**Kick-off: pulse magnetizing fixture for stepper rotors**

A motor maker magnetizes hybrid stepper rotors after assembly and needs a pulse magnetizing fixture: a boxed coil tool that plugs into its capacitor-discharge magnetizer. We will build about 40 a year.

**Work.** The rotor is 16 mm across and 20 long, with a 2 mm NdFeB disc at mid-length. Its 4 mm shaft is 140 long, 10 of it below the rotor. The disc needs at least 3 T along the shaft. A hand or gripper loads from above, one rotor every 5 s all shift, and needs 20 mm of free shaft to hold. Rotors bring loose chips. Other rotors will follow; changing over must not mean opening the housing.

**Connections**
- Magnetizer: 2 mF at 1,000 V. Three cables (two pulse, one earth) end in 10 mm single-pole bayonet plugs, pushed in with up to 200 N.
- Signals: a size 10B, ten-pin plug with a charge-enable loop and a type K input. An overheated fixture or a missing plug must block charging.
- Chiller: 2 l/min at 25 °C, up to 4 bar, DN5 quick couplers.
- Bench: two 8 mm pins, one round and one diamond, 30 tall and 330 apart; M8 threads on 340 x 220 and 340 x 308. The rotor's seat must lie within 0.5 mm of the pins' midpoint.

**Limits**
- 400 wide, 420 deep, 300 high, without cables and hoses; 25 kg. It is changed over by hoist.
- Live parts hold 3 kV to earth for 60 s. Touchable metal is earthed within 0.1 ohm.
- Water passages are tight at 5 bar, and a leak must stay away from live parts.

This is premium equipment: uptime counts for more than price. We are a small coil and special-machine shop. There is no money for moulds or dies, and two fitters build each batch by hand.

The designer's answer:

**What one pulse asks for**

The bank holds ½ × 2 mF × 1,000² V² = 1 kJ. Iron saturates near 2 T, so a pole piece cannot supply 3 T; an air-cored coil close round the rotor must do it. I size for one pulse every 4 s, a little faster than asked. All the energy ends as heat, so the mean is 1 kJ / 4 s = 250 W.

At 3.7 T the magnetic pressure is B²/2μ0 = 5.4 MPa, every few seconds for years. The coil has to be strong, immovable, cooled and insulated together.

**Getting 250 W out of the winding**

Air cooling fails first. The head has about 0.16 m² of surface; at 10 W/m²K, 250 W would heat it by about 150 K. Hollow conductors cool well but put the chiller's water in contact with copper at 1,000 V. I keep the water in separate, earthed tubes.

A solenoid wound in layers would pass its heat outward through every layer of insulation. I use three double pancakes of copper strip, 8 x 1.5 mm, with the 8 mm along the axis. Heat runs up or down inside the copper to a flat face, where a 1 mm glass-epoxy disc separates it from a cooling tube. Six faces of 5,900 mm² pass 250 W, if it spreads evenly, with about 24 K across the discs (0.3 W/mK). With the resin round the tubes I estimate 55 to 62 K above the water.

Four stainless tubes, 6 x 1 mm, lie below, between and above the coils, in parallel between two copper headers. Each runs half round the bore and doubles back, so it closes no turn. Two litres a minute warm by 250 / (0.033 x 4,180) = 1.8 K.

**Turns, field and bursting force**

Each coil has 36 turns between 25 and 90 mm diameter. The 108 turns give about 1.5 mT/A and 0.26 mH. Without loss the bank would drive 1,000 x √(2 / 0.26) = 2,770 A; I count on 2,500 A, so 3.7 T.

A glass-epoxy ring, 14 mm high and 8 thick, is wound on each coil. If the copper carried nothing, the ring would see 5.4 x 45 x 17 / (14 x 8) = 37 MPa, against a static strength of about 1,000 MPa for glass roving wound in the hoop direction. Fatigue of copper, solder joints and resin over millions of pulses has to be worked out, then tested on a head, before release. The coil's tails leave flat above and below it, so it stays unbroken.

The coils are alike, each turned 16.6° from the last. One coil's upper tail then stands under the next one's lower tail, and a short copper link joins them. The outer tails land on two copper terminals 54 mm apart, the pitch of the sockets, so one bus-bar shape serves both.

Filled epoxy, poured under vacuum in a glass-epoxy sleeve, locks everything in place. The price is that a failed coil means a new head. As uptime comes first, the buyer must be asked about keeping a spare; that is open.

**The bore and the rotor's seat**

A stainless liner of 17 mm bore leaves 0.5 mm round the rotor. It is slit lengthwise, or it would be a shorted turn, and earthed. A glass-epoxy wrap of 1.85 mm wall insulates it from the coils.

A PEEK nest stands in the liner and puts the magnet at the coils' mid-height. An 8 mm cone leads the shaft into a 4.2 mm hole, which opens into an 8 mm chute for chips. The nest unscrews downwards through a 50 mm hatch, so the box stays shut. The fixture must leave the bench for this, which I accept for a changeover.

**A box that is not a second winding**

Four aluminium walls would close a turn round the coil. The walls are therefore phenolic laminate, slid into grooves in four aluminium posts. Base and top are aluminium for threads and earthing; the top plate's underside is 49.5 mm above the winding. Eddy currents still lift it, by 500 N at my estimate: 125 N on each M6 screw.

The front panel takes the plug force, which must not overload the bus bars and the cast-in terminals. It is 10 mm thick and let in on all four edges. With 200 N at its middle it bends about 0.17 mm (E about 7 GPa), a little more with its openings; at 5 mm it would bend eight times as much.

**Holding the bore to the bench pins**

A reamed hole in the aluminium base would wear with each changeover. Two stainless blocks carry the 8 mm holes instead, dowelled to the base. From there, spigoted legs locate the lower end plate, which locates the nest. Four M6 rods clamp end plates, sleeve and legs to the sole plate. At 4 N m each pulls about 3.3 kN.

The legs lift the head 60 mm, which gives the hoses room to bend and the bus bars a way to the sockets.

**Water on one side, current on the other**

Couplings, hoses and headers share one side of the box with the hatch. A bent polycarbonate wall, sealed into the base, parts them from sockets and bus bars. Leaked water leaves by the hatch and a 30 x 3 mm channel under the sole plate.

A normally closed 100 °C switch sits 2 mm of resin above the top coil's disc, and its loop runs through the signal plug. A thermocouple reaches between two coils. Both sit in cast pockets and can be changed.

**Made forty times a year**

Without moulds or dies, pieces start from stock:
- The plates are faced from 10 mm to 9 and milled; laminate parts have round inside corners.
- Posts are sawn bar with grooves open at both ends. Legs and sleeve are sawn tube with turned ends.
- Headers, terminals and nest are turned.
- Bus bars are laser-cut and bent, with holes clear of the bends.
- Coils and rings are wound; the cooling tubes are bent to at least 10 mm radius.

Sockets, signal connector, couplings, hose fittings, lifting eyes, sensors and fasteners are bought.

**Order of assembly**

1. Braze the tubes into the headers and leak-test them.
2. Stand cooler and terminals in the lower end plate, slide the banded coils in between the tubes, set the spacer combs and solder the links.
3. Add sleeve, upper plate and liner; pour and cure. Fit sensors, nest, hose fittings and bus bars.
4. Screw the posts to the base; add sole plate, blocks, rods and legs.
5. Slide in the front panel and the splash wall, then lower the head, with the bars' forks dropping over the socket studs.
6. Connect earths, hoses and signals; add the other panels and the top.

**Check against the brief**

- Field of 3 T: calculated 3.7 T at the centre; to be tested.
- One rotor in 5 s: sized for 4 s. The coils should reach 87 °C at most; to be tested.
- Free shaft of 20 mm: met, 27.5 mm above the top plate.
- Chips: to be tested. Those that lie on the nest's flat seat, or are wider than its 4.2 mm hole, must be blown off, by an air jet that isn't in the model yet. Fine ones can lodge in the 0.35 mm gap round the nest's stem until the nest is taken out; the rest fall to the bench under the hatch.
- Changeover: met, with the fixture off the bench, for rotors that fit the 17 mm bore; a thicker one needs another head, and so an opened housing: missed for those. The buyer has yet to name his largest rotor, which decides on a wider bore or a second fixture.
- Seat within 0.5 mm: the play in legs and nest adds up to 0.15 mm, before machining errors; to be tested.
- Size of 400 x 420 x 300 mm: met, 360 x about 368 x 272 mm, levers and eyes included.
- Mass of 25 kg: met by calculation, 20 kg, of which the three plates are about 8.4.
- Hoisting: met; in a straight lift each eye carries about 100 N, most of it passing to the nearest M6 post screw, and is rated for 230 kg.
- Plug force of 200 N: to be tested. As the panel bends, the bars clamped to the studs pass a share to the terminals, which is still to be calculated.
- Charge blocking: a missing signal plug opens the loop: met. The cable sockets have no such contact, so a missing pulse or earth plug is not noticed: missed. Each of the three needs a switch that only a locked plug closes, in series with the 100 °C switch; its insulation from the 1,000 V contacts has to be worked out. Overheating is to be tested. The switch lags: if the flow stops, I expect the coils near 131 °C when it opens. Hoses and fittings bear 150 °C.
- 3 kV, 0.1 ohm and 5 bar: to be tested on every unit; the water side is designed for 6 bar. The signal connector's four small screws sit in plastic and laminate, which alone would leave them unearthed. The copper strap that earths the water couplings to the base therefore runs on up behind the connector and lies under all four nuts.
- Leaks: the wall stands 59 mm high, with small gaps at its ends, and is open above where the head does not cover it. It stops splashes and puddles, not a jet: missed. The signal connector is on the wet side, above the couplings; to be tested. A polycarbonate roof at the wall's height must close the wet side between head and panels, with the wall's gaps and the passages of wires and earth strap sealed; how it is held, and how it comes off for service, has to be worked out. The drain is already sized for it: a slipped hose gives 2 l/min, which would take 1.4 m/s in a 12 x 2 mm channel and so 98 mm of water even without friction, but the roof can be only 59 + 18 = 77 mm above the bench. In the 30 x 3 mm channel it takes 0.37 m/s and so 7 mm, or about 20 mm with friction. Chips fall at its mouth, though, and can block it: a strainer or tray must be added.
- Bench and connections: met; the 8 mm holes stand 330 apart, those for M8 on 340 x 220 and 340 x 308, the 30 mm pins end 2 mm below the blocks' tops, and sockets, signal connector and DN5 plugs are bought to match.
- Price: not costed.

**Still open to shock: plugs and spray**

The model below has neither the plug switches nor the roof over the hoses. Both hold up release: without them no fixture goes near a charged bank.

design.py (build123d, millimetres) builds the pieces and their assembly, and ends with product, the parts list, where each made piece names the folder of its shop programs. Its other words: bodies: what moves as one, the first standing still; joins: how the copies of a body hold; joints: a tree, each at 0 in the pose drawn; after: joints that move first; holds_by: the pair that keeps a setting, or hand, or load; loose: taken away before the rest moves; stops: copies that meet at the end of a range; cables: drawn only; order: each copy with the way it comes from, and how far; show: about six seconds of the product at work; along: threaded on before the wire is fixed; prop: only held or worked on; in_place: wound, tied or threaded where it sits; yearly: how many are made in a year; spec: the ratings, loads, sizes and flows of such a product; harnesses: wires and cables with their ends, holds and runs, cut to length. Part 1 of 2:

FILE: design.py
"""Water-cooled pulse magnetizing fixture: a potted solenoid in an earthed box."""
from math import asin, cos, degrees, radians

from build123d import *


CORE = {4: 3.3, 5: 4.2, 6: 5, 8: 6.8, 10: 8.5}  # tap drills
CLEAR = {4: 4.5, 5: 5.5, 6: 6.6, 8: 9, 10: 11}  # clearance holes
PITCH = {4: 0.7, 5: 0.8, 6: 1, 8: 1.25, 10: 1.5}
NUT = {4: (7, 3.2), 6: (10, 5.2), 10: (16, 8.4)}  # across flats, height
WASHER = {4: (4.3, 9, 0.8), 6: (6.4, 12, 1.6), 8: (8.4, 16, 1.6), 10: (10.5, 20, 2)}  # bore, outside, thickness
LOCK_WASHER = {4: (4.1, 7.6, 0.9), 6: (6.1, 11.8, 1.6), 8: (8.1, 14.8, 2), 10: (10.2, 18.1, 2.2)}
PAN_HEAD, BOLT_HEAD = {4: (8, 3.1), 5: (9.5, 3.7)}, {6: (10, 4), 8: (13, 5.3)}
LUG = {(16, 10): (18, 1.2, 24, 5.8, 10), (16, 6): (11, 1.2, 20, 5.8, 10), (2.5, 6): (11, 0.8, 16, 2.3, 5),  # DIN 46234 by mm2 and stud:
       (6, 6): (11, 1, 16, 3.6, 6), (6, 4): (8, 1, 14, 3.6, 6)}  # eye, thickness, reach, the barrel's bore and length
SINK_D = 13.44  # head of ISO 10642 M6
G18_D, G18_PITCH, G18_CORE, G18_DEPTH = 9.73, 0.907, 8.8, 9  # ISO 228 G1/8 port
G14_D, G14_PITCH, G14_CORE, G14_DEPTH = 13.16, 1.337, 11.8, 13  # ISO 228 G1/4 port
RUN_OUT = 2.5  # drilled beyond a blind thread
EDGE = 0.5  # edge break
PLAY = 0.1  # in close seats
ROOM = 0.6  # in holes that take a bent piece or a brazed group
SEAT = 2  # depth of the seats of legs, headers, sleeve and splash wall

# Box
WIDTH, DEPTH, BASE_WIDTH, PLATE_T = 320, 340, 360, 9
POST_W, POST_D, POST_H, POST_R, POST_TAP = 35, 30, 200, 1.5, 18
POST_X, POST_Y = 140, 154
GROOVE_W, GROOVE_DEPTH = 5.5, 6  # takes laminate up to 0.4 over its thickness
PANEL_T, PANEL_PLAY = 5, 0.4
PANEL_H = POST_H - PANEL_PLAY
FRONT_W = 2 * (POST_X + GROOVE_DEPTH) - POST_W - PANEL_PLAY
SIDE_W = 2 * (POST_Y + GROOVE_DEPTH) - POST_D - PANEL_PLAY
FRONT_T, TONGUE_T, TONGUE_DEPTH = 10, GROOVE_W - PLAY, 3  # the front panel is let into posts, base and top
FRONT_H = PANEL_H + 2 * TONGUE_DEPTH
FRONT_FIELD = (2 * POST_X - POST_W - 1, POST_H - 1)  # its thick part, inside the box
FRONT_GROOVE, FRONT_GROOVE_R = (262, GROOVE_W), 2
MOUNT_X, MOUNT_Y = 170, 110
BLOCK_W, BLOCK_L, BLOCK_H, BLOCK_X, BLOCK_SCREW_Y = 20, 70, 14, 165, 20
LOCATOR_D = 8  # H7; the bench has an ISO 2338 pin for one block and a diamond pin for the other
DOWEL_D, DOWEL_L, DOWEL_Y, DOWEL_DEPTH, REAM_STOCK = 5, 16, 29, 8, 0.2
HATCH_D, DRAIN_W, DRAIN_H = 50, 30, 3  # the nest comes out here, and so do chips and leaked water
WALL_X, WALL_Y, WALL_END, WALL_T, WALL_BEND, WALL_GROOVE = 41, -31, -135, 2, 10, 2.5  # splash wall
TOP_HOLE_D, TOP_LIP = 18, 2
EYE_X, EYE_Y = 114, 130
EYE_OUTER, EYE_INNER, EYE_H = 45, 25, 45
EYE_COLLAR, EYE_COLLAR_H, EYE_SHANK = 25, 8, 17
EARTH_LUGS = [(110, -20), (126, -50), (-25, 115), (40, 115), (90, 115)]  # socket, connector, lid, liner, cooler
LID_EARTH, LID_TAP, LID_RUN_OUT = (-120, 60), 6.4, 1.1
DECK = 2 * PLATE_T
CEILING = DECK + POST_H
TOP = CEILING + PLATE_T
FRONT = -POST_Y - TONGUE_T / 2
WALL_START = FRONT + FRONT_T + ROOM

# Front panel: places from the middle of its lower edge, heights from its face
PORT_LEVEL, SOCKET_X, SOCKET_PITCH = 39.5, -40.5, 54
SOCKETS = [(SOCKET_X + i * SOCKET_PITCH, PORT_LEVEL) for i in (-1, 0, 1)]
BULKHEADS = [(59, PORT_LEVEL), (95, PORT_LEVEL)]
CONNECTOR = (76, 115.5)
CODING_D, CODING_BORE, CODING_SEAT, CODING_T = 50, 36.4, 36, 1.5
SOCKET_FLANGE, SOCKET_FLANGE_H, SOCKET_COLLAR, SOCKET_COLLAR_H, SOCKET_MOUTH = 39, 5, 30, 8, 25
SOCKET_THREAD, SOCKET_HOLE, KEY_HOLE = 32, 32.4, 3.2
SOCKET_BACK, STUD_SEAT, STUD_L, PIN_D, PIN_END = 34, 38, 20, 10, 7
RING_NUT_D, RING_NUT_H = 44, 6
BULKHEAD_D, BULKHEAD_T = 32, 2
BULKHEAD_THREAD, BULKHEAD_PITCH, BULKHEAD_HOLE = 20, 1.5, 20.5
BULKHEAD_L, BULKHEAD_NUT = 25, (24, 5)
FLATS, FLATS_HOLE, FLATS_R = 17, 17.3, 3  # they key a bulkhead in the panel
STRAP_T, STRAP_BEND, STRAP_RIM, STRAP_FOOT, STRAP_BOLT = 2, 2, 15, 30, 20
STRAP_X, STRAP_PITCH = (BULKHEADS[0][0] + BULKHEADS[1][0]) / 2, BULKHEADS[1][0] - BULKHEADS[0][0]
STRAP_W = STRAP_PITCH + 2 * STRAP_RIM
STRAP_BACK = FRONT_T + BULKHEAD_NUT[1]
STRAP_SPACER = (4.3, 8, BULKHEAD_NUT[1])  # as thick as the nuts between panel and strap
EARTH_BOLTS = EARTH_LUGS + [(STRAP_X, FRONT + STRAP_BACK + STRAP_BOLT)]
SEAL = (14, 18, 1.5)  # DIN 7603
PLUG_HEX, PLUG_HEX_H, PLUG_H, PLUG_SHANK, PLUG_BORE = 19, 4.5, 15, 9, 5
FITTING_H, FITTING_SHANK, HOSE_D = 19, 6, 6
FLANGE, FLANGE_SCREWS, CUTOUT, CUTOUT_R = (43, 93), (32, 83), (36, 66), 3.5  # size 10B housing
STRAP_H = CONNECTOR[1] + FLANGE[1] / 2  # the earth strap also reaches the connector's upper screws
GASKET_T, FLANGE_H = 1, 5
SHELL, SHELL_H, INSERT, INSERT_H, INSERT_BACK = (41, 70), 22, (34, 63), 15, 12
SHROUD, SHROUD_ENDS, SHROUD_H, SHROUD_WALL = (23, 45), (15, 58), 30, 1.3
CONTACT_D, CONTACT_ROWS, CONTACT_PITCH, EARTH_CONTACT_Y = 2.5, 6.5, 6, 25
LEVER_W, LEVER_T, LEVER_REACH, LEVER_TAB = 51, 3.5, 43, 28
PIVOT_Y, PIVOT_H, PIVOT_D, HEEL_Y, RIB_W, RIB_H = 13, 18, 5, 7, 13, 16.8
LEVER_SHUT, LEVER_OPEN = -35, 13

# Head: three double pancakes between four cooling discs, heights from the lower end plate
LEG_D, LEG_BORE, LEG_H, LEG_SEAT, ROD_X, ROD_Y, ROD_L = 20, 7, 60, 16, 85, 45, 210
END_W, END_D, END_T, END_R, WINDOW_D, END_TAP, LEDGE = 200, 170, 15, 15, 26, 9.5, 3
SLEEVE_D, SLEEVE_BORE, SLEEVE_SEAT, SLEEVE_H, POTTING_H, POUR_HOLE = 160, 150, 152, 90, 86, (-35, -40)
SLEEVE_GROOVE = (SLEEVE_SEAT - 2 * PLAY, SLEEVE_D + 2)  # it centres the sleeve by its bored seat
BORE, LINER_D, LINER_L, SLIT_W, WRAP_BORE, WRAP_SEAT = 17, 20, 132, 1, 20.2, 24
TAB_W, TAB_T, TAB_SCREW, TAB_REACH, TAB_LIFT = 12, 4, 24, 31, 3  # the liner's earth tab
COIL_BORE, COIL_D, COIL_H, COILS, RING_D = 25, 90, 17, 3, 106
STRIP_W, STRIP_T, TURNS, TAIL_R = 8, 1.5, 36, 70  # 108 turns in all give 1.5 mT/A
VOLTS, RMS_AMPS = 1000, 80  # 2,500 A and 3.7 T from a 2 mF bank, one pulse in 4 s
DISC_BORE, DISC_D, DISC_T = 24.2, 102, 1  # a disc alone insulates a coil from a tube that touches it
TUBE_PLAY = 0.5  # between two discs
COMB_TIP, COMB_T, COMB_R, COMB_PLAY, COMB_ANGLES = 44, 6, 2, 0.3, (100, 220, 340)
TUBE_D, TUBE_WALL, LOOP_OUTER, LOOP_INNER, LOOP_LEG = 6, 1, 40, 20, 20
HEADERS = [(50, LOOP_OUTER), (60, LOOP_INNER)]
HEADER_D, HEADER_BORE_L, TUBE_STOP = 18, 100, 5.5
TERMINAL_D, TERMINAL_R, TERMINAL_TAP = 18, 64, 18
STUB_D, STUB_HOLE = 16, 16.3  # terminals and headers stand on their shoulders
LINK_W = 12
BAR_W, BAR_T, BAR_BEND, BAR_NECK = 20, 3, 3, 17
NEST_D, NEST_T, NEST_SCREW_X, NEST_HOLE, NEST_HOLE_L, NEST_MOUTH = 48, 4, 18, 4.2, 14, 8
NEST_STEM, NEST_CHUTE = 16.3, 8  # the stem clears the smallest bore of the liner's tube
BUSH_D, BUSH_SOCKET, BUSH_SEAT, BUSH_FLOAT, BUSH_LEAD = 26.6, 5, 28, 1, 1.5
ROTOR_D, ROTOR_L, ROTOR_TEETH, MAGNET_D, MAGNET_T = 16, 20, 50, 14, 2
SHAFT_D, SHAFT_L, SHAFT_STUB, STROKE = 4, 140, 10, 130  # the seated shaft stands 27 above the top plate
SWITCH_X, SWITCH_D, SWITCH_TABS, SWITCH_H, POCKET_D, POCKET_FLOOR = 34, 17, 12, 20, 18, 2
PROBE_D, PROBE_L, PROBE_POT, PROBE_HOLE = 3, 60, 20, 3.2
CLIP_SCREWS, CLIP_D, CLIP_T, CLIP_REACH = [(55, -65), (-55, 65), (10, 65), (60.5, 70)], 5, 1.2, 10.5
TERMINAL_STUB, HEADER_STUB = END_T + 3, END_T + 1
HEADER_L = SLEEVE_H + 2 * HEADER_STUB
LAYER = TUBE_D + TUBE_PLAY
TIER = LAYER + COIL_H + 2 * DISC_T
TUBE_LEVELS = [LAYER / 2 + i * TIER for i in range(COILS + 1)]
COIL_LEVELS = [LAYER + DISC_T + i * TIER for i in range(COILS)]
SWITCH_LEVEL = COILS * TIER + POCKET_FLOOR
RING_H, LINK_L = COIL_H - 2 * STRIP_T, TIER - COIL_H
COMB_ROOT, COMB_BACK = RING_D / 2 + COMB_PLAY, SLEEVE_BORE / 2 - COMB_PLAY
COMB_H, COMB_GAP = COILS * TIER + LAYER, TIER - LAYER + COMB_PLAY
SHORT_TERMINAL_L = TERMINAL_STUB + COIL_LEVELS[0]
LONG_TERMINAL_L = TERMINAL_STUB + COIL_LEVELS[-1] + COIL_H - STRIP_T
WRAP_L = SLEEVE_H + 2 * END_T - LEDGE
NEST_H = END_T + COIL_LEVELS[1] + (COIL_H - ROTOR_L) / 2  # puts the magnet at the middle of the field
FAN = degrees(asin(SOCKET_PITCH / 2 / TERMINAL_R))  # the terminals stand one socket pitch apart
TAIL_STEP = 2 * FAN / COILS
TAIL_ANGLES = [-90 - FAN + i * TAIL_STEP for i in range(COILS + 1)]
TERMINALS = [(side * SOCKET_PITCH / 2, -TERMINAL_R * cos(radians(FAN))) for side in (-1, 1)]
WALL_H = SEAT + LEG_H - ROOM
UNDER = DECK + LEG_H
FLOOR = UNDER + END_T
ROOF = FLOOR + SLEEVE_H + END_T
BUSH_Z = UNDER + LEDGE + LINER_L - BUSH_SOCKET
BUSH_L = TOP - TOP_LIP - BUSH_Z - BUSH_FLOAT
HEAD_EARTHS = [(-TAB_SCREW, 0, ROOF + TAB_LIFT + TAB_T), (*HEADERS[0], FLOOR + SLEEVE_H + HEADER_STUB)]  # liner, cooler
BAR_Z = FLOOR - TERMINAL_STUB - BAR_T
BAR_STUD = Vector(SOCKETS[0][0], FRONT + STUD_SEAT, DECK + PORT_LEVEL) - Vector(*TERMINALS[0], BAR_Z)

UP, DOWN = (Align.CENTER, Align.CENTER, Align.MIN), (Align.CENTER, Align.CENTER, Align.MAX)
FLIP = Rot(180, 0, 0)
PANEL = Location((0, FRONT, DECK), (90, 0, 0))


def corners(x, y):
    return [(-x, -y), (x, -y), (x, y), (-x, y)]


POSTS, RODS, BLOCK_SCREWS = corners(POST_X, POST_Y), corners(ROD_X, ROD_Y), corners(BLOCK_X, BLOCK_SCREW_Y)
DOWELS = corners(BLOCK_X, DOWEL_Y)
BLOCKS = [(-BLOCK_X, 0), (BLOCK_X, 0)]
BENCH_HOLES = corners(MOUNT_X, MOUNT_Y) + corners(MOUNT_X, POST_Y) + BLOCKS
EYES = [(-EYE_X, EYE_Y), (EYE_X, -EYE_Y)]
NEST_SCREWS = [(-NEST_SCREW_X, 0), (NEST_SCREW_X, 0)]
CONNECTOR_SCREWS = [(CONNECTOR[0] + x / 2, CONNECTOR[1] + y / 2) for x, y in corners(*FLANGE_SCREWS)]
COIL_PLACES = [Location((0, 0, z), angle) for z, angle in zip(COIL_LEVELS, TAIL_ANGLES)]
LINK_PLACES = [place * Rot(Z=TAIL_STEP) * Pos(TERMINAL_R, 0, COIL_H) for place in COIL_PLACES[:-1]]
COMB_PLACES = [Rot(Z=angle) * Rot(X=90) * Pos(Z=-COMB_T / 2) for angle in COMB_ANGLES]
PROBE_PLACE = Location((SLEEVE_D / 2, 0, TUBE_LEVELS[2]), (0, 90, 0))
LUG_SEATS = {(16, 10): [PANEL * Location((*SOCKETS[2], -STUD_SEAT), 90) * FLIP],
             (16, 6): [Location((*EARTH_LUGS[0], DECK), -90)], (2.5, 6): [Location((*EARTH_LUGS[1], DECK), -90)],
             (6, 6): [Location((*at, DECK), 180) for at in EARTH_LUGS[2:]],
             (6, 4): [Location((*LID_EARTH, CEILING), -90) * FLIP, *[Location(at, 90) for at in HEAD_EARTHS]]}


def on_panel(at, height=0):
    return PANEL * Pos(*at, height)


def boss(d, low, high, mode=Mode.ADD):
    with Locations((0, 0, low)):
        Cylinder(d / 2, high - low, align=UP, mode=mode)


def drill(places, d):
    with Locations(*places):
        Hole(d / 2)


def tap_blind(places, d, depth, run_out=RUN_OUT):
    with Locations(*places):
        Hole(d / 2, depth)
        Hole(CORE[d] / 2, depth + run_out)


def ring(bore, outside, height):
    with BuildPart() as part:
        Cylinder(outside / 2, height, align=UP)
        Hole(bore / 2)
    return part.part


def slab(size, radius, low, high):
    with BuildPart() as part:
        with BuildSketch(Plane.XY.offset(low)):
            RectangleRounded(*size, radius)
        extrude(amount=high - low)
    return part.part


def hexagon(flats, height):
    with BuildPart() as part:
        Cylinder(0.6 * flats, height, align=UP)
        chamfer(part.edges().filter_by(GeomType.CIRCLE), 0.055 * flats)
        with BuildSketch():
            RegularPolygon(flats / 2, 6, major_radius=False)
        extrude(amount=height, mode=Mode.INTERSECT)
    return part.part


def plate(width):
    with BuildPart() as part:
        Box(width, DEPTH, PLATE_T, align=UP)
        chamfer(part.edges().filter_by(Plane.XY), EDGE)
    return part.part


# ---------------------------------------------------------------- Box

def front_groove(low):
    add(Pos(Y=-POST_Y) * slab(FRONT_GROOVE, FRONT_GROOVE_R, low, low + TONGUE_DEPTH), mode=Mode.SUBTRACT)


def wall_outline(width):
    with BuildSketch() as outline:
        with BuildLine():
            FilletPolyline((WALL_X, WALL_START), (WALL_X, WALL_Y), (WALL_END, WALL_Y), radius=WALL_BEND + WALL_T / 2)
        trace(line_width=width)
    return outline.sketch


def make_sole_plate():
    with BuildPart() as part:
        add(plate(BASE_WIDTH))
        drill(BENCH_HOLES, CLEAR[8])
        drill(BLOCK_SCREWS, 5)  # M5
        drill(RODS, 6)  # M6
        drill(POSTS + EARTH_BOLTS, CLEAR[6])  # for the post screws' key and the earth bolts' tips
        Hole(HATCH_D / 2)
        Box(DRAIN_W, DEPTH, DRAIN_H, align=(Align.CENTER, Align.MIN, Align.MIN), mode=Mode.SUBTRACT)
    return part.part


def make_base_plate():
    with BuildPart() as part:
        add(plate(BASE_WIDTH))
        drill(BENCH_HOLES, CLEAR[8])
        drill(BLOCK_SCREWS, CLEAR[5])
        drill(DOWELS, DOWEL_D)
        drill(EARTH_BOLTS, 6)  # M6
        with Locations(*[(*at, PLATE_T) for at in RODS]):
            CounterBoreHole(CLEAR[6] / 2, LEG_SEAT / 2, SEAT + EDGE)
        Hole(HATCH_D / 2)
        front_groove(PLATE_T - TONGUE_DEPTH)
        extrude(Pos(Z=PLATE_T) * wall_outline(WALL_GROOVE), SEAT, dir=(0, 0, -1), mode=Mode.SUBTRACT)
        with Locations((WALL_X, WALL_START, PLATE_T), (WALL_END, WALL_Y, PLATE_T)):
            Hole(WALL_GROOVE / 2, SEAT)
        with Locations(*[Pos(*at) * FLIP for at in POSTS]):
            CounterSinkHole(CLEAR[6] / 2, SINK_D / 2, counter_sink_angle=90)  # from below
    return part.part


def make_top_plate():
    with BuildPart() as part:
        add(plate(WIDTH))
        with Locations((0, 0, PLATE_T)):
            CounterSinkHole(TOP_HOLE_D / 2, TOP_HOLE_D / 2 + EDGE, counter_sink_angle=90)
        boss(BUSH_SEAT, 0, PLATE_T - TOP_LIP, Mode.SUBTRACT)  # seat of the guide bush
        front_groove(0)
        drill(EYES, 10)  # M10
        with Locations(*[(*at, PLATE_T) for at in POSTS]):
            CounterSinkHole(CLEAR[6] / 2, SINK_D / 2, counter_sink_angle=90)
        tap_blind([Pos(*LID_EARTH) * FLIP], 4, LID_TAP, LID_RUN_OUT)
    return part.part


def make_corner_post():
    """Alike at both ends, so that it serves every corner."""
    with BuildPart() as part:
        with BuildSketch():
            RectangleRounded(POST_W, POST_D, POST_R)
            with Locations((POST_W / 2, 0), Location((0, POST_D / 2), 90)):
                Rectangle(2 * GROOVE_DEPTH, GROOVE_W, mode=Mode.SUBTRACT)
        extrude(amount=POST_H / 2, both=True)
        tap_blind([Pos(Z=POST_H / 2), FLIP * Pos(Z=POST_H / 2)], 6, POST_TAP)
    return part.part


def make_locating_block():
    with BuildPart() as part:
        Box(BLOCK_W, BLOCK_L, BLOCK_H, align=UP)
        Hole(LOCATOR_D / 2)
        drill([(0, -BLOCK_SCREW_Y), (0, BLOCK_SCREW_Y)], CLEAR[5])
        with Locations(FLIP), GridLocations(0, 2 * DOWEL_Y, 1, 2):
            Hole(DOWEL_D / 2, DOWEL_DEPTH)
            Hole((DOWEL_D - REAM_STOCK) / 2, DOWEL_DEPTH + RUN_OUT)
    return part.part


def panel(width):
    with BuildPart() as part:
        Box(width, PANEL_H, PANEL_T, align=(Align.CENTER, Align.MIN, Align.MAX))
    return part.part


def make_side_panel():
    return panel(SIDE_W)


def make_rear_panel():
    return panel(FRONT_W)


def make_front_panel():
    with BuildPart() as part:
        with Locations((0, -TONGUE_DEPTH)):
            Box(FRONT_W, FRONT_H, TONGUE_T, align=(Align.CENTER, Align.MIN, Align.MAX))
        with Locations((0, POST_H / 2)):
            Box(*FRONT_FIELD, FRONT_T, align=DOWN)
        drill(SOCKETS, SOCKET_HOLE)
        drill([(x, y + SOCKET_THREAD / 2) for x, y in SOCKETS], KEY_HOLE)  # keyways
        with BuildSketch() as keyed:
            with Locations(*BULKHEADS):
                Circle(BULKHEAD_HOLE / 2)
                with GridLocations(FLATS_HOLE + FLATS_R, 0, 2, 1):
                    Rectangle(FLATS_R, BULKHEAD_HOLE, mode=Mode.SUBTRACT)
            fillet(keyed.vertices(), FLATS_R)
        extrude(amount=-FRONT_T, mode=Mode.SUBTRACT)
        drill(CONNECTOR_SCREWS, CLEAR[4])
        add(Pos(*CONNECTOR) * slab(CUTOUT, CUTOUT_R, -FRONT_T, 0), mode=Mode.SUBTRACT)
    return part.part


def make_splash_wall():
    """Parts sockets and bus bars from the water and from the chips under the nest"""
    with BuildPart() as part:
        extrude(wall_outline(WALL_T), WALL_H, dir=(0, 0, 1))
    return part.part


def make_coding_ring():
    return ring(CODING_BORE, CODING_D, CODING_T)


def make_bulkhead():
    with BuildPart() as part:
        boss(BULKHEAD_D, 0, BULKHEAD_T)
        chamfer(part.edges().group_by(Axis.Z)[-1], EDGE)
        boss(BULKHEAD_THREAD, -BULKHEAD_L, 0)
        chamfer(part.edges().group_by(Axis.Z)[0], 2 * EDGE)
        with GridLocations(2 * FLATS, 0, 2, 1):
            Box(FLATS, BULKHEAD_THREAD, BULKHEAD_L, align=DOWN, mode=Mode.SUBTRACT)
        Hole(G18_CORE / 2)
        with Locations((0, 0, BULKHEAD_T)):  # G1/4 port for the coupling plug
            Hole(G14_D / 2, G14_DEPTH)
            Hole(G14_CORE / 2, G14_DEPTH + RUN_OUT)
        with Locations(FLIP * Pos(Z=BULKHEAD_L)):  # G1/8 port for the hose fitting
            Hole(G18_D / 2, G18_DEPTH)
    return part.part


def make_earth_strap():
    """Earths the water couplings and the signal connector's screws. At each coupling it lies between two nuts,
    so that no laminate carries its contact force; at the screws, spring washers keep it up"""
    with BuildPart() as part:
        with BuildSketch(Plane.YZ) as side:
            Polygon((0, 0), (STRAP_FOOT, 0), (STRAP_FOOT, STRAP_T), (STRAP_T, STRAP_T), (STRAP_T, STRAP_H), (0, STRAP_H), align=None)
            for at in (0, STRAP_T):
                fillet(side.vertices().sort_by_distance((at, at))[0], STRAP_BEND + STRAP_T - at)
        extrude(amount=STRAP_W / 2, both=True)
        drill([(0, STRAP_BOLT)], CLEAR[6])
        with Locations(Location((0, 0, PORT_LEVEL), (90, 0, 0))), GridLocations(STRAP_PITCH, 0, 2, 1):
            Hole((BULKHEAD_THREAD + ROOM) / 2)
        with Locations(Location((-STRAP_X, 0, 0), (90, 0, 0))):
            drill(CONNECTOR_SCREWS, CLEAR[4])
        window = Location((CONNECTOR[0] - STRAP_X, 0, CONNECTOR[1]), (90, 0, 0))  # for the connector's wires
        add(window * slab(CUTOUT, CUTOUT_R, -STRAP_T, 0), mode=Mode.SUBTRACT)
    return part.part


# ---------------------------------------------------------------- Head

def end_plate(groove_z):
    with BuildPart() as part:
        add(slab((END_W, END_D), END_R, -END_T, 0))
        add(Pos(Z=groove_z) * ring(*SLEEVE_GROOVE, SEAT), mode=Mode.SUBTRACT)
        drill(RODS, CLEAR[6])
    return part.part


def make_lower_end_plate():
    with BuildPart() as part:
        add(end_plate(-SEAT))
        CounterBoreHole((NEST_STEM + PLAY) / 2, WRAP_SEAT / 2, END_T - LEDGE)
        drill(TERMINALS, STUB_HOLE)
        with Locations(*HEADERS):
            CounterBoreHole(STUB_HOLE / 2, (HEADER_D + ROOM) / 2, SEAT)
        with Locations(*[Pos(*at, -END_T) * FLIP for at in RODS]):
            Hole(LEG_SEAT / 2, SEAT + EDGE)
        tap_blind([Pos(*at, -END_T) * FLIP for at in NEST_SCREWS], 4, END_TAP)
    return part.part


def make_upper_end_plate():
    with BuildPart() as part:
        add(end_plate(-END_T))
        Hole(WRAP_SEAT / 2)
        drill([(SWITCH_X, 0), POUR_HOLE], WINDOW_D)
        drill(HEADERS, HEADER_D + ROOM)
        drill(CLIP_SCREWS, 4)  # M4
    return part.part


def make_leg():
    with BuildPart() as part:
        boss(LEG_D, 0, LEG_H)
        boss(LEG_SEAT - PLAY, -SEAT, LEG_H + SEAT)
        Hole(LEG_BORE / 2)
    return part.part


def make_sleeve():
    with BuildPart() as part:
        add(Pos(Z=-SEAT) * ring(SLEEVE_BORE, SLEEVE_D, SLEEVE_H + 2 * SEAT))
        with Locations(Pos(), Pos(Z=SLEEVE_H) * FLIP):
            boss(SLEEVE_SEAT, -SEAT, EDGE, Mode.SUBTRACT)
        with Locations(PROBE_PLACE):
            Hole(PROBE_HOLE / 2, SLEEVE_D - SLEEVE_BORE)
    return part.part


def make_liner():
    with BuildPart() as part:
        add(ring(BORE, LINER_D, LINER_L))
        chamfer(part.edges().group_by(Axis.Z)[-1].sort_by(SortBy.RADIUS)[0], EDGE)
        with Locations((0, LINER_D / 2)):  # the slit stops current from circling the bore
            Box(SLIT_W, LINER_D, LINER_L, align=UP, mode=Mode.SUBTRACT)
    return part.part


def make_earth_tab():
    with BuildPart() as part:
        Box(TAB_REACH, TAB_W, TAB_T, align=(Align.MAX, Align.CENTER, Align.MIN))
        Hole(LINER_D / 2)
        drill([(-TAB_SCREW, 0)], 4)  # M4
    return part.part


def make_liner_wrap():
    with BuildPart() as part:
        boss(WRAP_SEAT - PLAY, 0, WRAP_L)
        chamfer(part.edges().group_by(Axis.Z)[-1], EDGE)  # this end leads through the discs
        Hole(WRAP_BORE / 2)
    return part.part


def make_coil():
    """A double pancake. Each end of the strip is folded to its own face and leaves flat, past the ring."""
    with BuildPart() as part:
        add(ring(COIL_BORE, COIL_D, COIL_H))
        with Locations(Pos(), Location((0, 0, COIL_H - STRIP_T), TAIL_STEP)), Locations((TAIL_R, 0)):
            Box(TAIL_R - COIL_D / 2 + STRIP_T, STRIP_W, STRIP_T, align=(Align.MAX, Align.CENTER, Align.MIN))
    return part.part


def make_reinforcing_ring():
    """An unbroken band of glass roving between the coil's tails; it shares the hoop load with the copper."""
    return Pos(Z=STRIP_T) * ring(COIL_D + PLAY / 2, RING_D, RING_H)


def make_insulating_disc():
    return ring(DISC_BORE, DISC_D, DISC_T)


def make_spacer_comb():
    """Three of them hold the coils at their heights, clear of the tubes."""
    with BuildPart() as part:
        with BuildSketch():
            with Locations((COMB_TIP, 0)):
                Rectangle(COMB_BACK - COMB_TIP, COMB_H, align=Align.MIN)
            with Locations(*[(COMB_ROOT, z - DISC_T) for z in COIL_LEVELS]):
                RectangleRounded(COMB_ROOT, COMB_GAP, COMB_R, align=(Align.MAX, Align.MIN), mode=Mode.SUBTRACT)
        extrude(amount=COMB_T)
    return part.part


def make_series_link():
    with BuildPart() as part:
        Box(LINK_W, STRIP_W, LINK_L, align=UP)
    return part.part


def terminal(length):
    """The coil's tail laps on its upper end."""
    with BuildPart() as part:
        boss(STUB_D, 0, TERMINAL_STUB)
        boss(TERMINAL_D, TERMINAL_STUB, length)
        tap_blind([FLIP], 8, TERMINAL_TAP)
    return part.part


def make_short_terminal():
    return terminal(SHORT_TERMINAL_L)


def make_long_terminal():
    return terminal(LONG_TERMINAL_L)


def hairpin(d, bore=0):
    """It runs half round the axis and back again, so that it closes no turn round the bore."""
    with BuildPart() as part:
        with BuildLine() as path:
            for x, radius in HEADERS:
                Line((x - TUBE_STOP, radius), (0, radius))
                CenterArc((0, 0), radius, 90, 180)
                Line((0, -radius), (LOOP_LEG, -radius))
            TangentArc((LOOP_LEG, -LOOP_OUTER), (LOOP_LEG, -LOOP_INNER), tangent=(1, 0))
        with BuildSketch(Plane.YZ.offset(HEADERS[0][0] - TUBE_STOP)), Locations((LOOP_OUTER, 0)):
            Circle(d / 2)
            if bore:
                Circle(bore / 2, mode=Mode.SUBTRACT)
        sweep(path=path.wire())
    return part.part


def make_cooling_disc():
    """Stainless, so that little current circles through two discs and the headers."""
    return hairpin(TUBE_D, TUBE_D - 2 * TUBE_WALL)


def make_header():
    with BuildPart() as part:
        boss(STUB_D, 0, HEADER_STUB)
        boss(HEADER_D, HEADER_STUB - SEAT, HEADER_L)
        with Locations(FLIP):  # G1/8 port
            Hole(G18_CORE / 2, HEADER_BORE_L)
            Hole(G18_D / 2, G18_DEPTH)
        with Locations(*[Location((0, 0, HEADER_STUB + z), (0, -90, 0)) for z in TUBE_LEVELS]):  # each tube ends on a step
            boss(TUBE_D - 2 * TUBE_WALL, 0, HEADER_D, Mode.SUBTRACT)
            boss(TUBE_D + PLAY, TUBE_STOP, HEADER_D, Mode.SUBTRACT)
        tap_blind([Pos(Z=HEADER_L)], 4, END_TAP)  # earth screw
    return part.part


def make_potting():
    """Two PTFE cores leave pockets, so that the sensors go in after the cure and can be changed."""
    coil, link, comb, tube = make_coil(), make_series_link(), make_spacer_comb(), hairpin(TUBE_D + PLAY)
    skin = PLAY / 2
    tier = [ring(COIL_BORE - skin, COIL_D + skin, COIL_H), Pos(Z=STRIP_T) * ring(COIL_BORE, RING_D + skin, RING_H), coil,
            *[Pos(Z=z) * ring(DISC_BORE - skin, DISC_D + skin, DISC_T) for z in (-DISC_T, COIL_H)]]
    embedded = [place * piece for place in COIL_PLACES for piece in tier] + [Pos(Z=z) * tube for z in TUBE_LEVELS]
    embedded += [place * link for place in LINK_PLACES] + [place * comb for place in COMB_PLACES]
    with BuildPart() as part:
        add(ring(WRAP_SEAT - skin, SLEEVE_BORE - skin, POTTING_H))
        drill(HEADERS, HEADER_D + skin)
        for at, length in zip(TERMINALS, (SHORT_TERMINAL_L, LONG_TERMINAL_L)):
            with Locations(at):
                boss(TERMINAL_D + skin, 0, length - TERMINAL_STUB, Mode.SUBTRACT)
        for piece in embedded:
            add(piece, mode=Mode.SUBTRACT)
        with Locations((SWITCH_X, 0)):
            boss(POCKET_D, SWITCH_LEVEL, POTTING_H, Mode.SUBTRACT)
        with Locations(PROBE_PLACE):
            Hole(PROBE_HOLE / 2, PROBE_L + EDGE)
    return part.solids().sort_by(SortBy.VOLUME)[-1]


def make_nest():
    with BuildPart() as part:
        boss(NEST_D, -NEST_T, 0)
        boss(NEST_STEM, 0, NEST_H)
        chamfer(part.edges().group_by(Axis.Z)[-1], EDGE)
        with Locations((0, 0, NEST_H)):  # the cone leads the rotor's shaft in
            CounterSinkHole(NEST_HOLE / 2, NEST_MOUTH / 2, NEST_HOLE_L, 90)
        with Locations(Pos(Z=NEST_H - NEST_HOLE_L) * FLIP):  # chips fall through
            CounterSinkHole(NEST_HOLE / 2, NEST_CHUTE / 2, counter_sink_angle=140)
        drill(NEST_SCREWS, CLEAR[4])
    return part.part


def make_guide_bush():
    with BuildPart() as part:
        boss(BUSH_D, 0, BUSH_L)
        chamfer(part.edges().group_by(Axis.Z)[-1], EDGE)
        with Locations((0, 0, BUSH_L)):  # its mouth is wider than the loading hole, wherever it floats
            CounterSinkHole(BORE / 2, BORE / 2 + BUSH_LEAD, counter_sink_angle=90)
        boss(LINER_D + 2 * PLAY, 0, BUSH_SOCKET, Mode.SUBTRACT)
    return part.part


def bar_outline(end_y):
    """The bus bar from above, from the terminal's bolt forward to end_y."""
    knee = Vector(BAR_STUD.X, BAR_STUD.Y + BAR_NECK)
    with BuildSketch() as outline:
        SlotCenterPoint(knee / 2, knee, BAR_W)
        with Locations(knee):
            Rectangle(BAR_W, knee.Y - end_y, align=(Align.CENTER, Align.MAX))
        with Locations((knee.X, end_y)):
            Rectangle(BAR_W, BAR_W, align=(Align.CENTER, Align.MAX), mode=Mode.SUBTRACT)
    return outline.sketch


def make_bus_bar():
    bend_y = BAR_STUD.Y + BAR_T + BAR_BEND
    with BuildPart() as part:
        extrude(bar_outline(bend_y), BAR_T, dir=(0, 0, 1))
        Hole(CLEAR[8] / 2)
        with BuildSketch(Plane.YZ.offset(BAR_STUD.X)):
            with Locations((bend_y, -BAR_BEND)):
                Circle(BAR_BEND + BAR_T)
                Circle(BAR_BEND, mode=Mode.SUBTRACT)
                Rectangle(BAR_W, BAR_W, align=(Align.MAX, Align.MIN), mode=Mode.INTERSECT)
            with Locations((BAR_STUD.Y, -BAR_BEND)):
                Rectangle(BAR_T, BAR_W / 2 + BAR_T - BAR_STUD.Z - BAR_BEND, align=(Align.MIN, Align.MAX))
        extrude(amount=BAR_W / 2, both=True)
        with BuildSketch(Plane.XZ.offset(-BAR_STUD.Y)):  # the fork drops over the socket's stud and takes up the height
            with Locations((BAR_STUD.X, BAR_STUD.Z - BAR_W / 2)):
                SlotCenterToCenter(BAR_W, CLEAR[10], rotation=90)
        extrude(amount=-BAR_T, mode=Mode.SUBTRACT)
    return part.part


# ---------------------------------------------------------------- Bought parts

def make_socket_body():
    with BuildPart() as part:
        boss(SOCKET_FLANGE, CODING_T, SOCKET_FLANGE_H)
        fillet(part.edges().group_by(Axis.Z)[-1], 1)
        boss(SOCKET_COLLAR, 0, SOCKET_COLLAR_H)
        boss(CODING_SEAT, PLAY, CODING_T)
        boss(SOCKET_THREAD, -SOCKET_BACK, PLAY)
        with Locations((0, SOCKET_THREAD / 2)):  # key against turning
            boss(KEY_HOLE - 2 * PLAY, 1 - PANEL_T, PLAY)
        boss(SOCKET_MOUTH, 6 - SOCKET_BACK, SOCKET_COLLAR_H, Mode.SUBTRACT)
        fillet(part.edges().group_by(Axis.Z)[-1], 0.8)
        Hole(PIN_D / 2)
        with Locations((0, SOCKET_COLLAR / 2 + 1.8, SOCKET_FLANGE_H)):  # index mark of the bayonet
            Hole(1.5, 0.4)
    return part.part


def make_socket_contact():
    with BuildPart() as part:
        boss(PIN_D, -STUD_SEAT - STUD_L, -PIN_END)  # 10 mm contact pin, ending in an M10 stud
        boss(BAR_W, -STUD_SEAT, -SOCKET_BACK)
        boss(PIN_D / 2, -PIN_END, -2)
    return part.part


def make_socket_pin_cap():
    with BuildPart() as part:
        with Locations((0, 0, -PIN_END)):
            Cone(PIN_D / 2, 3.2, PIN_END + SOCKET_FLANGE_H, align=UP)
        boss(PIN_D / 2, -PIN_END, -2, Mode.SUBTRACT)
        boss(3, 0, SOCKET_FLANGE_H, Mode.SUBTRACT)
        fillet(part.edges().group_by(Axis.Z)[-1], EDGE)
    return part.part


def make_socket_nut():
    with BuildPart() as part:
        add(ring(SOCKET_THREAD, RING_NUT_D, RING_NUT_H))
        with PolarLocations(RING_NUT_D / 2, 4, 45):
            Box(4, 5, RING_NUT_H, align=UP, mode=Mode.SUBTRACT)
    return part.part


def connector_flange(low, high):
    with BuildPart() as part:
        add(slab(FLANGE, 4, low, high))
        add(slab(INSERT, 3, low, high), mode=Mode.SUBTRACT)
        with GridLocations(*FLANGE_SCREWS, 2, 2):
            Hole(CLEAR[4] / 2)
    return part.part


def make_connector_gasket():
    return connector_flange(0, GASKET_T)


def make_connector_housing():
    with BuildPart() as part:
        add(slab(SHELL, 5, GASKET_T, SHELL_H))
        fillet(part.edges().group_by(Axis.Z)[-1], 1)
        add(connector_flange(GASKET_T, FLANGE_H))
        add(slab((LEVER_W - LEVER_T, RIB_W), EDGE, FLANGE_H, RIB_H))  # the levers' heels stop on this rib
        with Locations((0, -PIVOT_Y, PIVOT_H), (0, PIVOT_Y, PIVOT_H)):
            Cylinder(PIVOT_D / 2, LEVER_W, rotation=(0, 90, 0))
            Cylinder(PIVOT_D / 2 + 1, LEVER_W - 2 * LEVER_T, rotation=(0, 90, 0))
        add(slab(INSERT, 3, 0, SHELL_H), mode=Mode.SUBTRACT)
    return part.part


def make_connector_contacts():
    with BuildPart() as part:
        with GridLocations(CONTACT_ROWS, CONTACT_PITCH, 2, 5):
            boss(CONTACT_D, -INSERT_BACK, SHROUD_H - 2)
        fillet(part.edges().group_by(Axis.Z)[-1], 0.9)
        with Locations((0, 0, -INSERT_BACK)), GridLocations(0, 2 * EARTH_CONTACT_Y, 1, 2):  # earth tongues
            Box(5, 1.2, INSERT_BACK + SHROUD_H - 1, align=UP)
    return part.part


def make_connector_insert():
    with BuildPart() as part:
        add(slab(INSERT, 3, -INSERT_BACK, INSERT_H))
        with BuildSketch(Plane.XY.offset(INSERT_H)):
            for wall, mode in ((0, Mode.ADD), (2 * SHROUD_WALL, Mode.SUBTRACT)):
                RectangleRounded(SHROUD[0] - wall, SHROUD[1] - wall, 4 - wall / 2, mode=mode)
                Rectangle(SHROUD_ENDS[0] - wall, SHROUD_ENDS[1] - wall, mode=mode)
                with Locations((-SHROUD[0] / 2, -9), (-SHROUD[0] / 2, 9), (SHROUD[0] / 2, 0)):  # polarizing keys
                    RectangleRounded(5.5 - wall, 6 - wall, 1.8 - wall / 2, mode=mode)
            with GridLocations(0, SHROUD[1] + SHROUD_WALL, 1, 2):  # walls of the earth contacts
                Rectangle(SHROUD_ENDS[0], SHROUD_WALL)
        extrude(amount=SHROUD_H - INSERT_H)
        add(make_connector_contacts(), mode=Mode.SUBTRACT)
    return part.part


def make_connector_lever():
    cheek = [(HEEL_Y, SHELL_H), (HEEL_Y, PIVOT_H), (9.5, 13.5), (37, 13.5), (LEVER_REACH, 17), (LEVER_REACH, 21),
             (31, 34), (21, 41), (16, 39), (16, 33), (20.5, 31), (22, 27), (20, 23.5)]
    tab = [(LEVER_REACH - 1, 19.5), (LEVER_REACH - 1, 17), (51, 12), (52, 13.5)]
    with BuildPart() as part:
        with BuildSketch(Plane.YZ) as side:
            Polygon(*cheek, align=None)
            fillet(side.vertices().filter_by(lambda corner: corner.X > HEEL_Y), 2)
            with Locations((PIVOT_Y, PIVOT_H)):
                Circle(PIVOT_D / 2, mode=Mode.SUBTRACT)
        extrude(amount=LEVER_W / 2, both=True)
        with BuildSketch():
            RectangleRounded(LEVER_W, 2 * LEVER_REACH, 6)
            offset(amount=-LEVER_T, mode=Mode.SUBTRACT)
        extrude(amount=LEVER_REACH, mode=Mode.INTERSECT)
        with BuildSketch(Plane.YZ):
            Polygon(*tab, align=None)
        extrude(amount=LEVER_TAB / 2, both=True)
    return part.part


def make_coupling_plug():
    with BuildPart() as part:
        add(hexagon(PLUG_HEX, PLUG_HEX_H))
        boss(G14_D, -PLUG_SHANK, 0)
        with BuildSketch(Plane.XZ):  # nose with the groove for the coupler's balls
            Polygon((0, PLUG_HEX_H), (6.5, PLUG_HEX_H), (4.8, 6.5), (4.8, 8), (4, 8.6), (4, 9.8), (4.8, 10.4),
                    (4.8, 11.4), (3.7, 12.4), (3.7, PLUG_H), (0, PLUG_H), align=None)
        revolve(axis=Axis.Z)
        Hole(PLUG_BORE / 2)
    return part.part


def make_hose_fitting():
    with BuildPart() as part:
        add(hexagon(13, 5))
        boss(G18_D, -FITTING_SHANK, 0)
        boss(10, 0, FITTING_H)
        add(Pos(Z=FITTING_H - 11) * hexagon(12, 11))  # union nut
        boss(HOSE_D + 2 * PLAY, 2, FITTING_H, Mode.SUBTRACT)
        Hole(4.5 / 2)
    return part.part


def make_lifting_eye():
    wire = (EYE_OUTER - EYE_INNER) / 2
    with BuildPart() as part:
        with BuildSketch(Plane.XZ) as collar:
            Polygon((0, 0), (EYE_COLLAR / 2, 0), (EYE_COLLAR / 2 - 0.5, 5), (3, EYE_COLLAR_H), (0, EYE_COLLAR_H), align=None)
            fillet(collar.vertices().sort_by(Axis.X)[-2], 2)
        revolve(axis=Axis.Z)
        boss(10, -EYE_SHANK, 0)
        with Locations(Location((0, 0, EYE_H - EYE_OUTER / 2), (90, 0, 0))):
            Torus((EYE_OUTER - wire) / 2, wire / 2)
    return part.part


def make_thermal_switch():
    with BuildPart() as part:
        boss(SWITCH_D, 0, 1.5)
        boss(SWITCH_D - 2, 0, 11)
        with GridLocations(SWITCH_TABS, 0, 2, 1):  # 6.3 x 0.8 tabs
            Box(0.8, 6.3, SWITCH_H, align=UP)
    return part.part


def make_thermocouple():
    with BuildPart() as part:
        boss(PROBE_D, -PROBE_L, 0)
        boss(2 * PROBE_D, 0, PROBE_POT)
    return part.part


def make_cable_clip():
    with BuildPart() as part:
        with BuildSketch(Plane.XZ):
            with Locations((-CLIP_REACH, 0)):
                Rectangle(CLIP_REACH + 5, 2 * CLIP_T, align=Align.MIN)
            with Locations((-CLIP_REACH, CLIP_D / 2 + CLIP_T)):
                Circle(CLIP_D / 2 + CLIP_T)
                Circle(CLIP_D / 2, mode=Mode.SUBTRACT)
        extrude(amount=5, both=True)
        Hole(CLEAR[4] / 2)
    return part.part


def make_cable_lug(size):
    eye, thickness, reach, bore, barrel = LUG[size]
    with BuildPart() as part:
        boss(eye, 0, thickness)
        Box(reach, bore, thickness, align=(Align.MIN, Align.CENTER, Align.MIN))
        Hole(WASHER[size[1]][0] / 2)
        with Locations(Location((0, 0, thickness + bore / 2), (0, 90, 0))):
            boss(bore + 2 * thickness - PLAY, reach - barrel, reach)
            boss(bore - PLAY, reach - barrel, reach, Mode.SUBTRACT)
    return part.part


def make_rotor_blank():
    """The work: a hybrid stepper rotor. Its disc is magnetized along the shaft, so that one toothed cup
    becomes north and the other south. It is lowered and drawn out by the shaft"""
    cup = (ROTOR_L - MAGNET_T) / 2
    with BuildPart() as part:
        for z, turn in ((0, 0), (ROTOR_L - cup, 180 / ROTOR_TEETH)):
            with BuildSketch(Plane.XY.offset(z)):
                Circle(ROTOR_D / 2)
                with PolarLocations(ROTOR_D / 2, ROTOR_TEETH, turn):
                    Rectangle(1, 0.5, mode=Mode.SUBTRACT)
            extrude(amount=cup)
        boss(MAGNET_D, cup, cup + MAGNET_T)
        boss(SHAFT_D, -SHAFT_STUB, SHAFT_L - SHAFT_STUB)
    return part.part


def make_dowel():
    with BuildPart() as part:
        boss(DOWEL_D, 0, DOWEL_L)
        chamfer(part.edges().filter_by(GeomType.CIRCLE), EDGE)
    return part.part


def make_countersunk_screw():
    with BuildPart() as part:
        Cone(3, SINK_D / 2, SINK_D / 2 - 3, align=DOWN)
        boss(6, -25, 0)
        with BuildSketch():
            RegularPolygon(2, 6, major_radius=False)
        extrude(amount=-2.6, mode=Mode.SUBTRACT)
    return part.part


def make_pan_screw(d, length):
    head, height = PAN_HEAD[d]
    with BuildPart() as part:
        boss(head, 0, height)
        fillet(part.edges().group_by(Axis.Z)[-1], 0.55 * height)
        boss(d, -length, 0)
        with Locations((0, 0, height), Location((0, 0, height), 90)):
            Box(d, d / 5, height / 2, align=DOWN, mode=Mode.SUBTRACT)
    return part.part


def make_hexagon_bolt(d, length):
    with BuildPart() as part:
        add(hexagon(*BOLT_HEAD[d]))
        boss(d, -length, 0)
    return part.part


def make_tie_rod():
    with BuildPart() as part:
        boss(6, -ROD_L, 0)
    return part.part


def make_nut(d, flats, height):
    with BuildPart() as part:
        add(hexagon(flats, height))
        Hole(d / 2)
    return part.part


def make_washer(size):
    return ring(*size)

if __name__ == "__main__":
    post, side_panel, coding_ring, sunk_screw = make_corner_post(), make_side_panel(), make_coding_ring(), make_countersunk_screw()
    block, leg, rod, header, bar = make_locating_block(), make_leg(), make_tie_rod(), make_header(), make_bus_bar()
    coil, hoop, disc, link, tube = make_coil(), make_reinforcing_ring(), make_insulating_disc(), make_series_link(), make_cooling_disc()
    socket, contact, cap, ring_nut = make_socket_body(), make_socket_contact(), make_socket_pin_cap(), make_socket_nut()
    bulkhead, plug, fitting, seal = make_bulkhead(), make_coupling_plug(), make_hose_fitting(), make_washer(SEAL)
    lever, eye, clip, comb, dowel = make_connector_lever(), make_lifting_eye(), make_cable_clip(), make_spacer_comb(), make_dowel()
    bolt, earth_bolt, earth_screw = make_hexagon_bolt(8, 20), make_hexagon_bolt(6, 16), make_pan_screw(4, 8)
    block_screw, flange_screw, short_screw = make_pan_screw(5, 30), make_pan_screw(4, 30), make_pan_screw(4, 12)
    panel_nut, eye_nut = make_nut(BULKHEAD_THREAD, *BULKHEAD_NUT), make_nut(10, 16, 5)
    spacer = make_washer(STRAP_SPACER)
    nut = {d: make_nut(d, *size) for d, size in NUT.items()}
    washer = {d: make_washer(size) for d, size in WASHER.items()}
    lock_washer = {d: make_washer(size) for d, size in LOCK_WASHER.items()}
    lug = {size: make_cable_lug(size) for size in LUG}

    head = Pos(Z=FLOOR)
    post_turns = [Rot(), Rot(Y=180), Rot(Z=180), Rot(X=180)]
    on_lugs = {d: [seat * Pos(Z=LUG[size][1]) for size in LUG if size[1] == d for seat in LUG_SEATS[size]] for d in (4, 6, 10)}
    studs = [on_panel(at, -STUD_SEAT - BAR_T) * FLIP for at in SOCKETS[:2]] + on_lugs[10]
    laps = [Pos(*at, BAR_Z) * FLIP for at in TERMINALS]
    ports = [Pos(*at, FLOOR - HEADER_STUB) * FLIP for at in HEADERS] + [on_panel(at, -BULKHEAD_L) * FLIP for at in BULKHEADS]
    flange_backs = [on_panel(at, -STRAP_BACK - STRAP_T) * FLIP for at in CONNECTOR_SCREWS]
    clip_seats = [Pos(*at, ROOF + 2 * CLIP_T) for at in CLIP_SCREWS]
    lid_seat, *head_seats = on_lugs[4]
    on_washer = {d: Pos(Z=size[2]) for d, size in WASHER.items()}
    on_lock = {d: on_washer[d] * Pos(Z=size[2]) for d, size in LOCK_WASHER.items()}
    earth_seats = on_lugs[6] + [Pos(*EARTH_BOLTS[-1], DECK + STRAP_T)]
    m6_seats = [Pos(*at, ROOF) for at in RODS] + earth_seats

    assembly = Compound(children=[
        Pos() * make_sole_plate(),  # Sole plate-1
        Pos(Z=PLATE_T) * make_base_plate(),  # Base plate-1
        Pos(Z=CEILING) * make_top_plate(),  # Top plate-1
        *[Pos(*at, DECK + POST_H / 2) * turn * post for at, turn in zip(POSTS, post_turns)],  # Corner post
        *[Pos(*at, PLATE_T) * FLIP * sunk_screw for at in POSTS],  # Post screw
        *[Pos(*at, TOP) * sunk_screw for at in POSTS],  # Post screw
        *[Pos(*at, DECK) * block for at in BLOCKS],  # Locating block
        *[Pos(*at, PLATE_T) * dowel for at in DOWELS],  # Block dowel
        *[Pos(*at, DECK + BLOCK_H) * block_screw for at in BLOCK_SCREWS],  # Block screw
        *[Location((*at, TOP), 90) * eye for at in EYES],  # Lifting eye
        *[Pos(*at, CEILING) * FLIP * eye_nut for at in EYES],  # Eye nut
        PANEL * make_front_panel(),  # Front panel-1
        Pos(Z=DECK - SEAT) * make_splash_wall(),  # Splash wall-1
        Location((0, POST_Y - PANEL_T / 2, DECK), (90, 0, 0)) * make_rear_panel(),  # Rear panel-1
        *[Rot(Z=a) * Location((0, -POST_X - PANEL_T / 2, DECK), (90, 0, 0)) * side_panel for a in (-90, 90)],  # Side panel
        on_panel(SOCKETS[0]) * coding_ring,  # Red coding ring-1
        on_panel(SOCKETS[1]) * coding_ring,  # Blue coding ring-1
        on_panel(SOCKETS[2]) * coding_ring,  # Green coding ring-1
        *[on_panel(at) * socket for at in SOCKETS],  # Socket body
        *[on_panel(at) * contact for at in SOCKETS],  # Socket contact
        *[on_panel(at) * cap for at in SOCKETS],  # Socket pin cap
        *[on_panel(at, -FRONT_T) * FLIP * ring_nut for at in SOCKETS],  # Socket nut
        on_panel(CONNECTOR) * make_connector_gasket(),  # Connector gasket-1
        on_panel(CONNECTOR) * make_connector_housing(),  # Connector housing-1
        on_panel(CONNECTOR) * make_connector_insert(),  # Connector insert-1
        on_panel(CONNECTOR) * make_connector_contacts(),  # Connector contacts-1
        *[on_panel(CONNECTOR) * Rot(Z=a) * lever for a in (0, 180)],  # Connector lever
        *[on_panel(at, FLANGE_H) * flange_screw for at in CONNECTOR_SCREWS],  # Flange screw
        *[on_panel(at, -FRONT_T) * FLIP * spacer for at in CONNECTOR_SCREWS],  # Connector spacer
        *[place * washer[4] for place in [*flange_backs, lid_seat, *head_seats, *clip_seats]],  # Washer M4
        *[place * on_washer[4] * lock_washer[4] for place in [*flange_backs, lid_seat, *head_seats]],  # Lock washer M4
        *[place * on_lock[4] * nut[4] for place in flange_backs],  # Nut M4
        *[on_panel(at) * bulkhead for at in BULKHEADS],  # Bulkhead
        Pos(STRAP_X, FRONT + STRAP_BACK, DECK) * make_earth_strap(),  # Earth strap-1
        *[on_panel(at, -back) * FLIP * panel_nut for back in (FRONT_T, STRAP_BACK + STRAP_T) for at in BULKHEADS],  # Bulkhead nut
        *[on_panel(at, BULKHEAD_T) * seal for at in BULKHEADS],  # Sealing ring
        *[on_panel(at, BULKHEAD_T + SEAL[2]) * plug for at in BULKHEADS],  # Coupling plug
        *[place * fitting for place in ports],  # Hose fitting
        *[Pos(*at, EDGE + ROD_L) * rod for at in RODS],  # Tie rod
        *[Pos(*at, DECK) * leg for at in RODS],  # Leg
        head * make_lower_end_plate(),  # Lower end plate-1
        Pos(Z=ROOF) * make_upper_end_plate(),  # Upper end plate-1
        head * make_sleeve(),  # Sleeve-1
        head * make_potting(),  # Potting-1
        Pos(Z=UNDER + LEDGE) * make_liner(),  # Liner-1
        Pos(Z=ROOF + TAB_LIFT) * make_earth_tab(),  # Earth tab-1
        Pos(Z=ROOF) * FLIP * make_liner_wrap(),  # Liner wrap-1
        *[head * place * coil for place in COIL_PLACES],  # Coil
        *[head * place * hoop for place in COIL_PLACES],  # Reinforcing ring
        *[head * Pos(Z=z + side) * disc for z in COIL_LEVELS for side in (-DISC_T, COIL_H)],  # Insulating disc
        *[head * place * comb for place in COMB_PLACES],  # Spacer comb
        *[head * place * link for place in LINK_PLACES],  # Series link
        head * Pos(*TERMINALS[0], -TERMINAL_STUB) * make_short_terminal(),  # Short terminal-1
        head * Pos(*TERMINALS[1], -TERMINAL_STUB) * make_long_terminal(),  # Long terminal-1
        *[head * Pos(Z=z) * tube for z in TUBE_LEVELS],  # Cooling disc
        *[head * Pos(*at, -HEADER_STUB) * header for at in HEADERS],  # Header
        head * Pos(SWITCH_X, 0, SWITCH_LEVEL) * make_thermal_switch(),  # Thermal switch-1
        head * PROBE_PLACE * make_thermocouple(),  # Thermocouple-1
        Pos(Z=UNDER) * make_nest(),  # Nest-1
        *[Pos(*at, UNDER - NEST_T) * FLIP * short_screw for at in NEST_SCREWS],  # Nest screw
        Pos(Z=BUSH_Z) * make_guide_bush(),  # Guide bush-1
        *[Pos(*at, ROOF) * clip for at in CLIP_SCREWS],  # Cable clip
        *[place * on_washer[4] * short_screw for place in clip_seats],  # Clip screw
        *[Pos(*at, BAR_Z) * bar for at in TERMINALS],  # Bus bar
        *[place * washer[8] for place in laps],  # Washer M8
        *[place * on_washer[8] * lock_washer[8] for place in laps],  # Lock washer M8
        *[place * on_lock[8] * bolt for place in laps],  # Terminal bolt
        *[seat * lug[16, 10] for seat in LUG_SEATS[16, 10]],  # Cable lug 16 M10
        *[seat * lug[16, 6] for seat in LUG_SEATS[16, 6]],  # Cable lug 16 M6
        *[seat * lug[2.5, 6] for seat in LUG_SEATS[2.5, 6]],  # Cable lug 2.5 M6
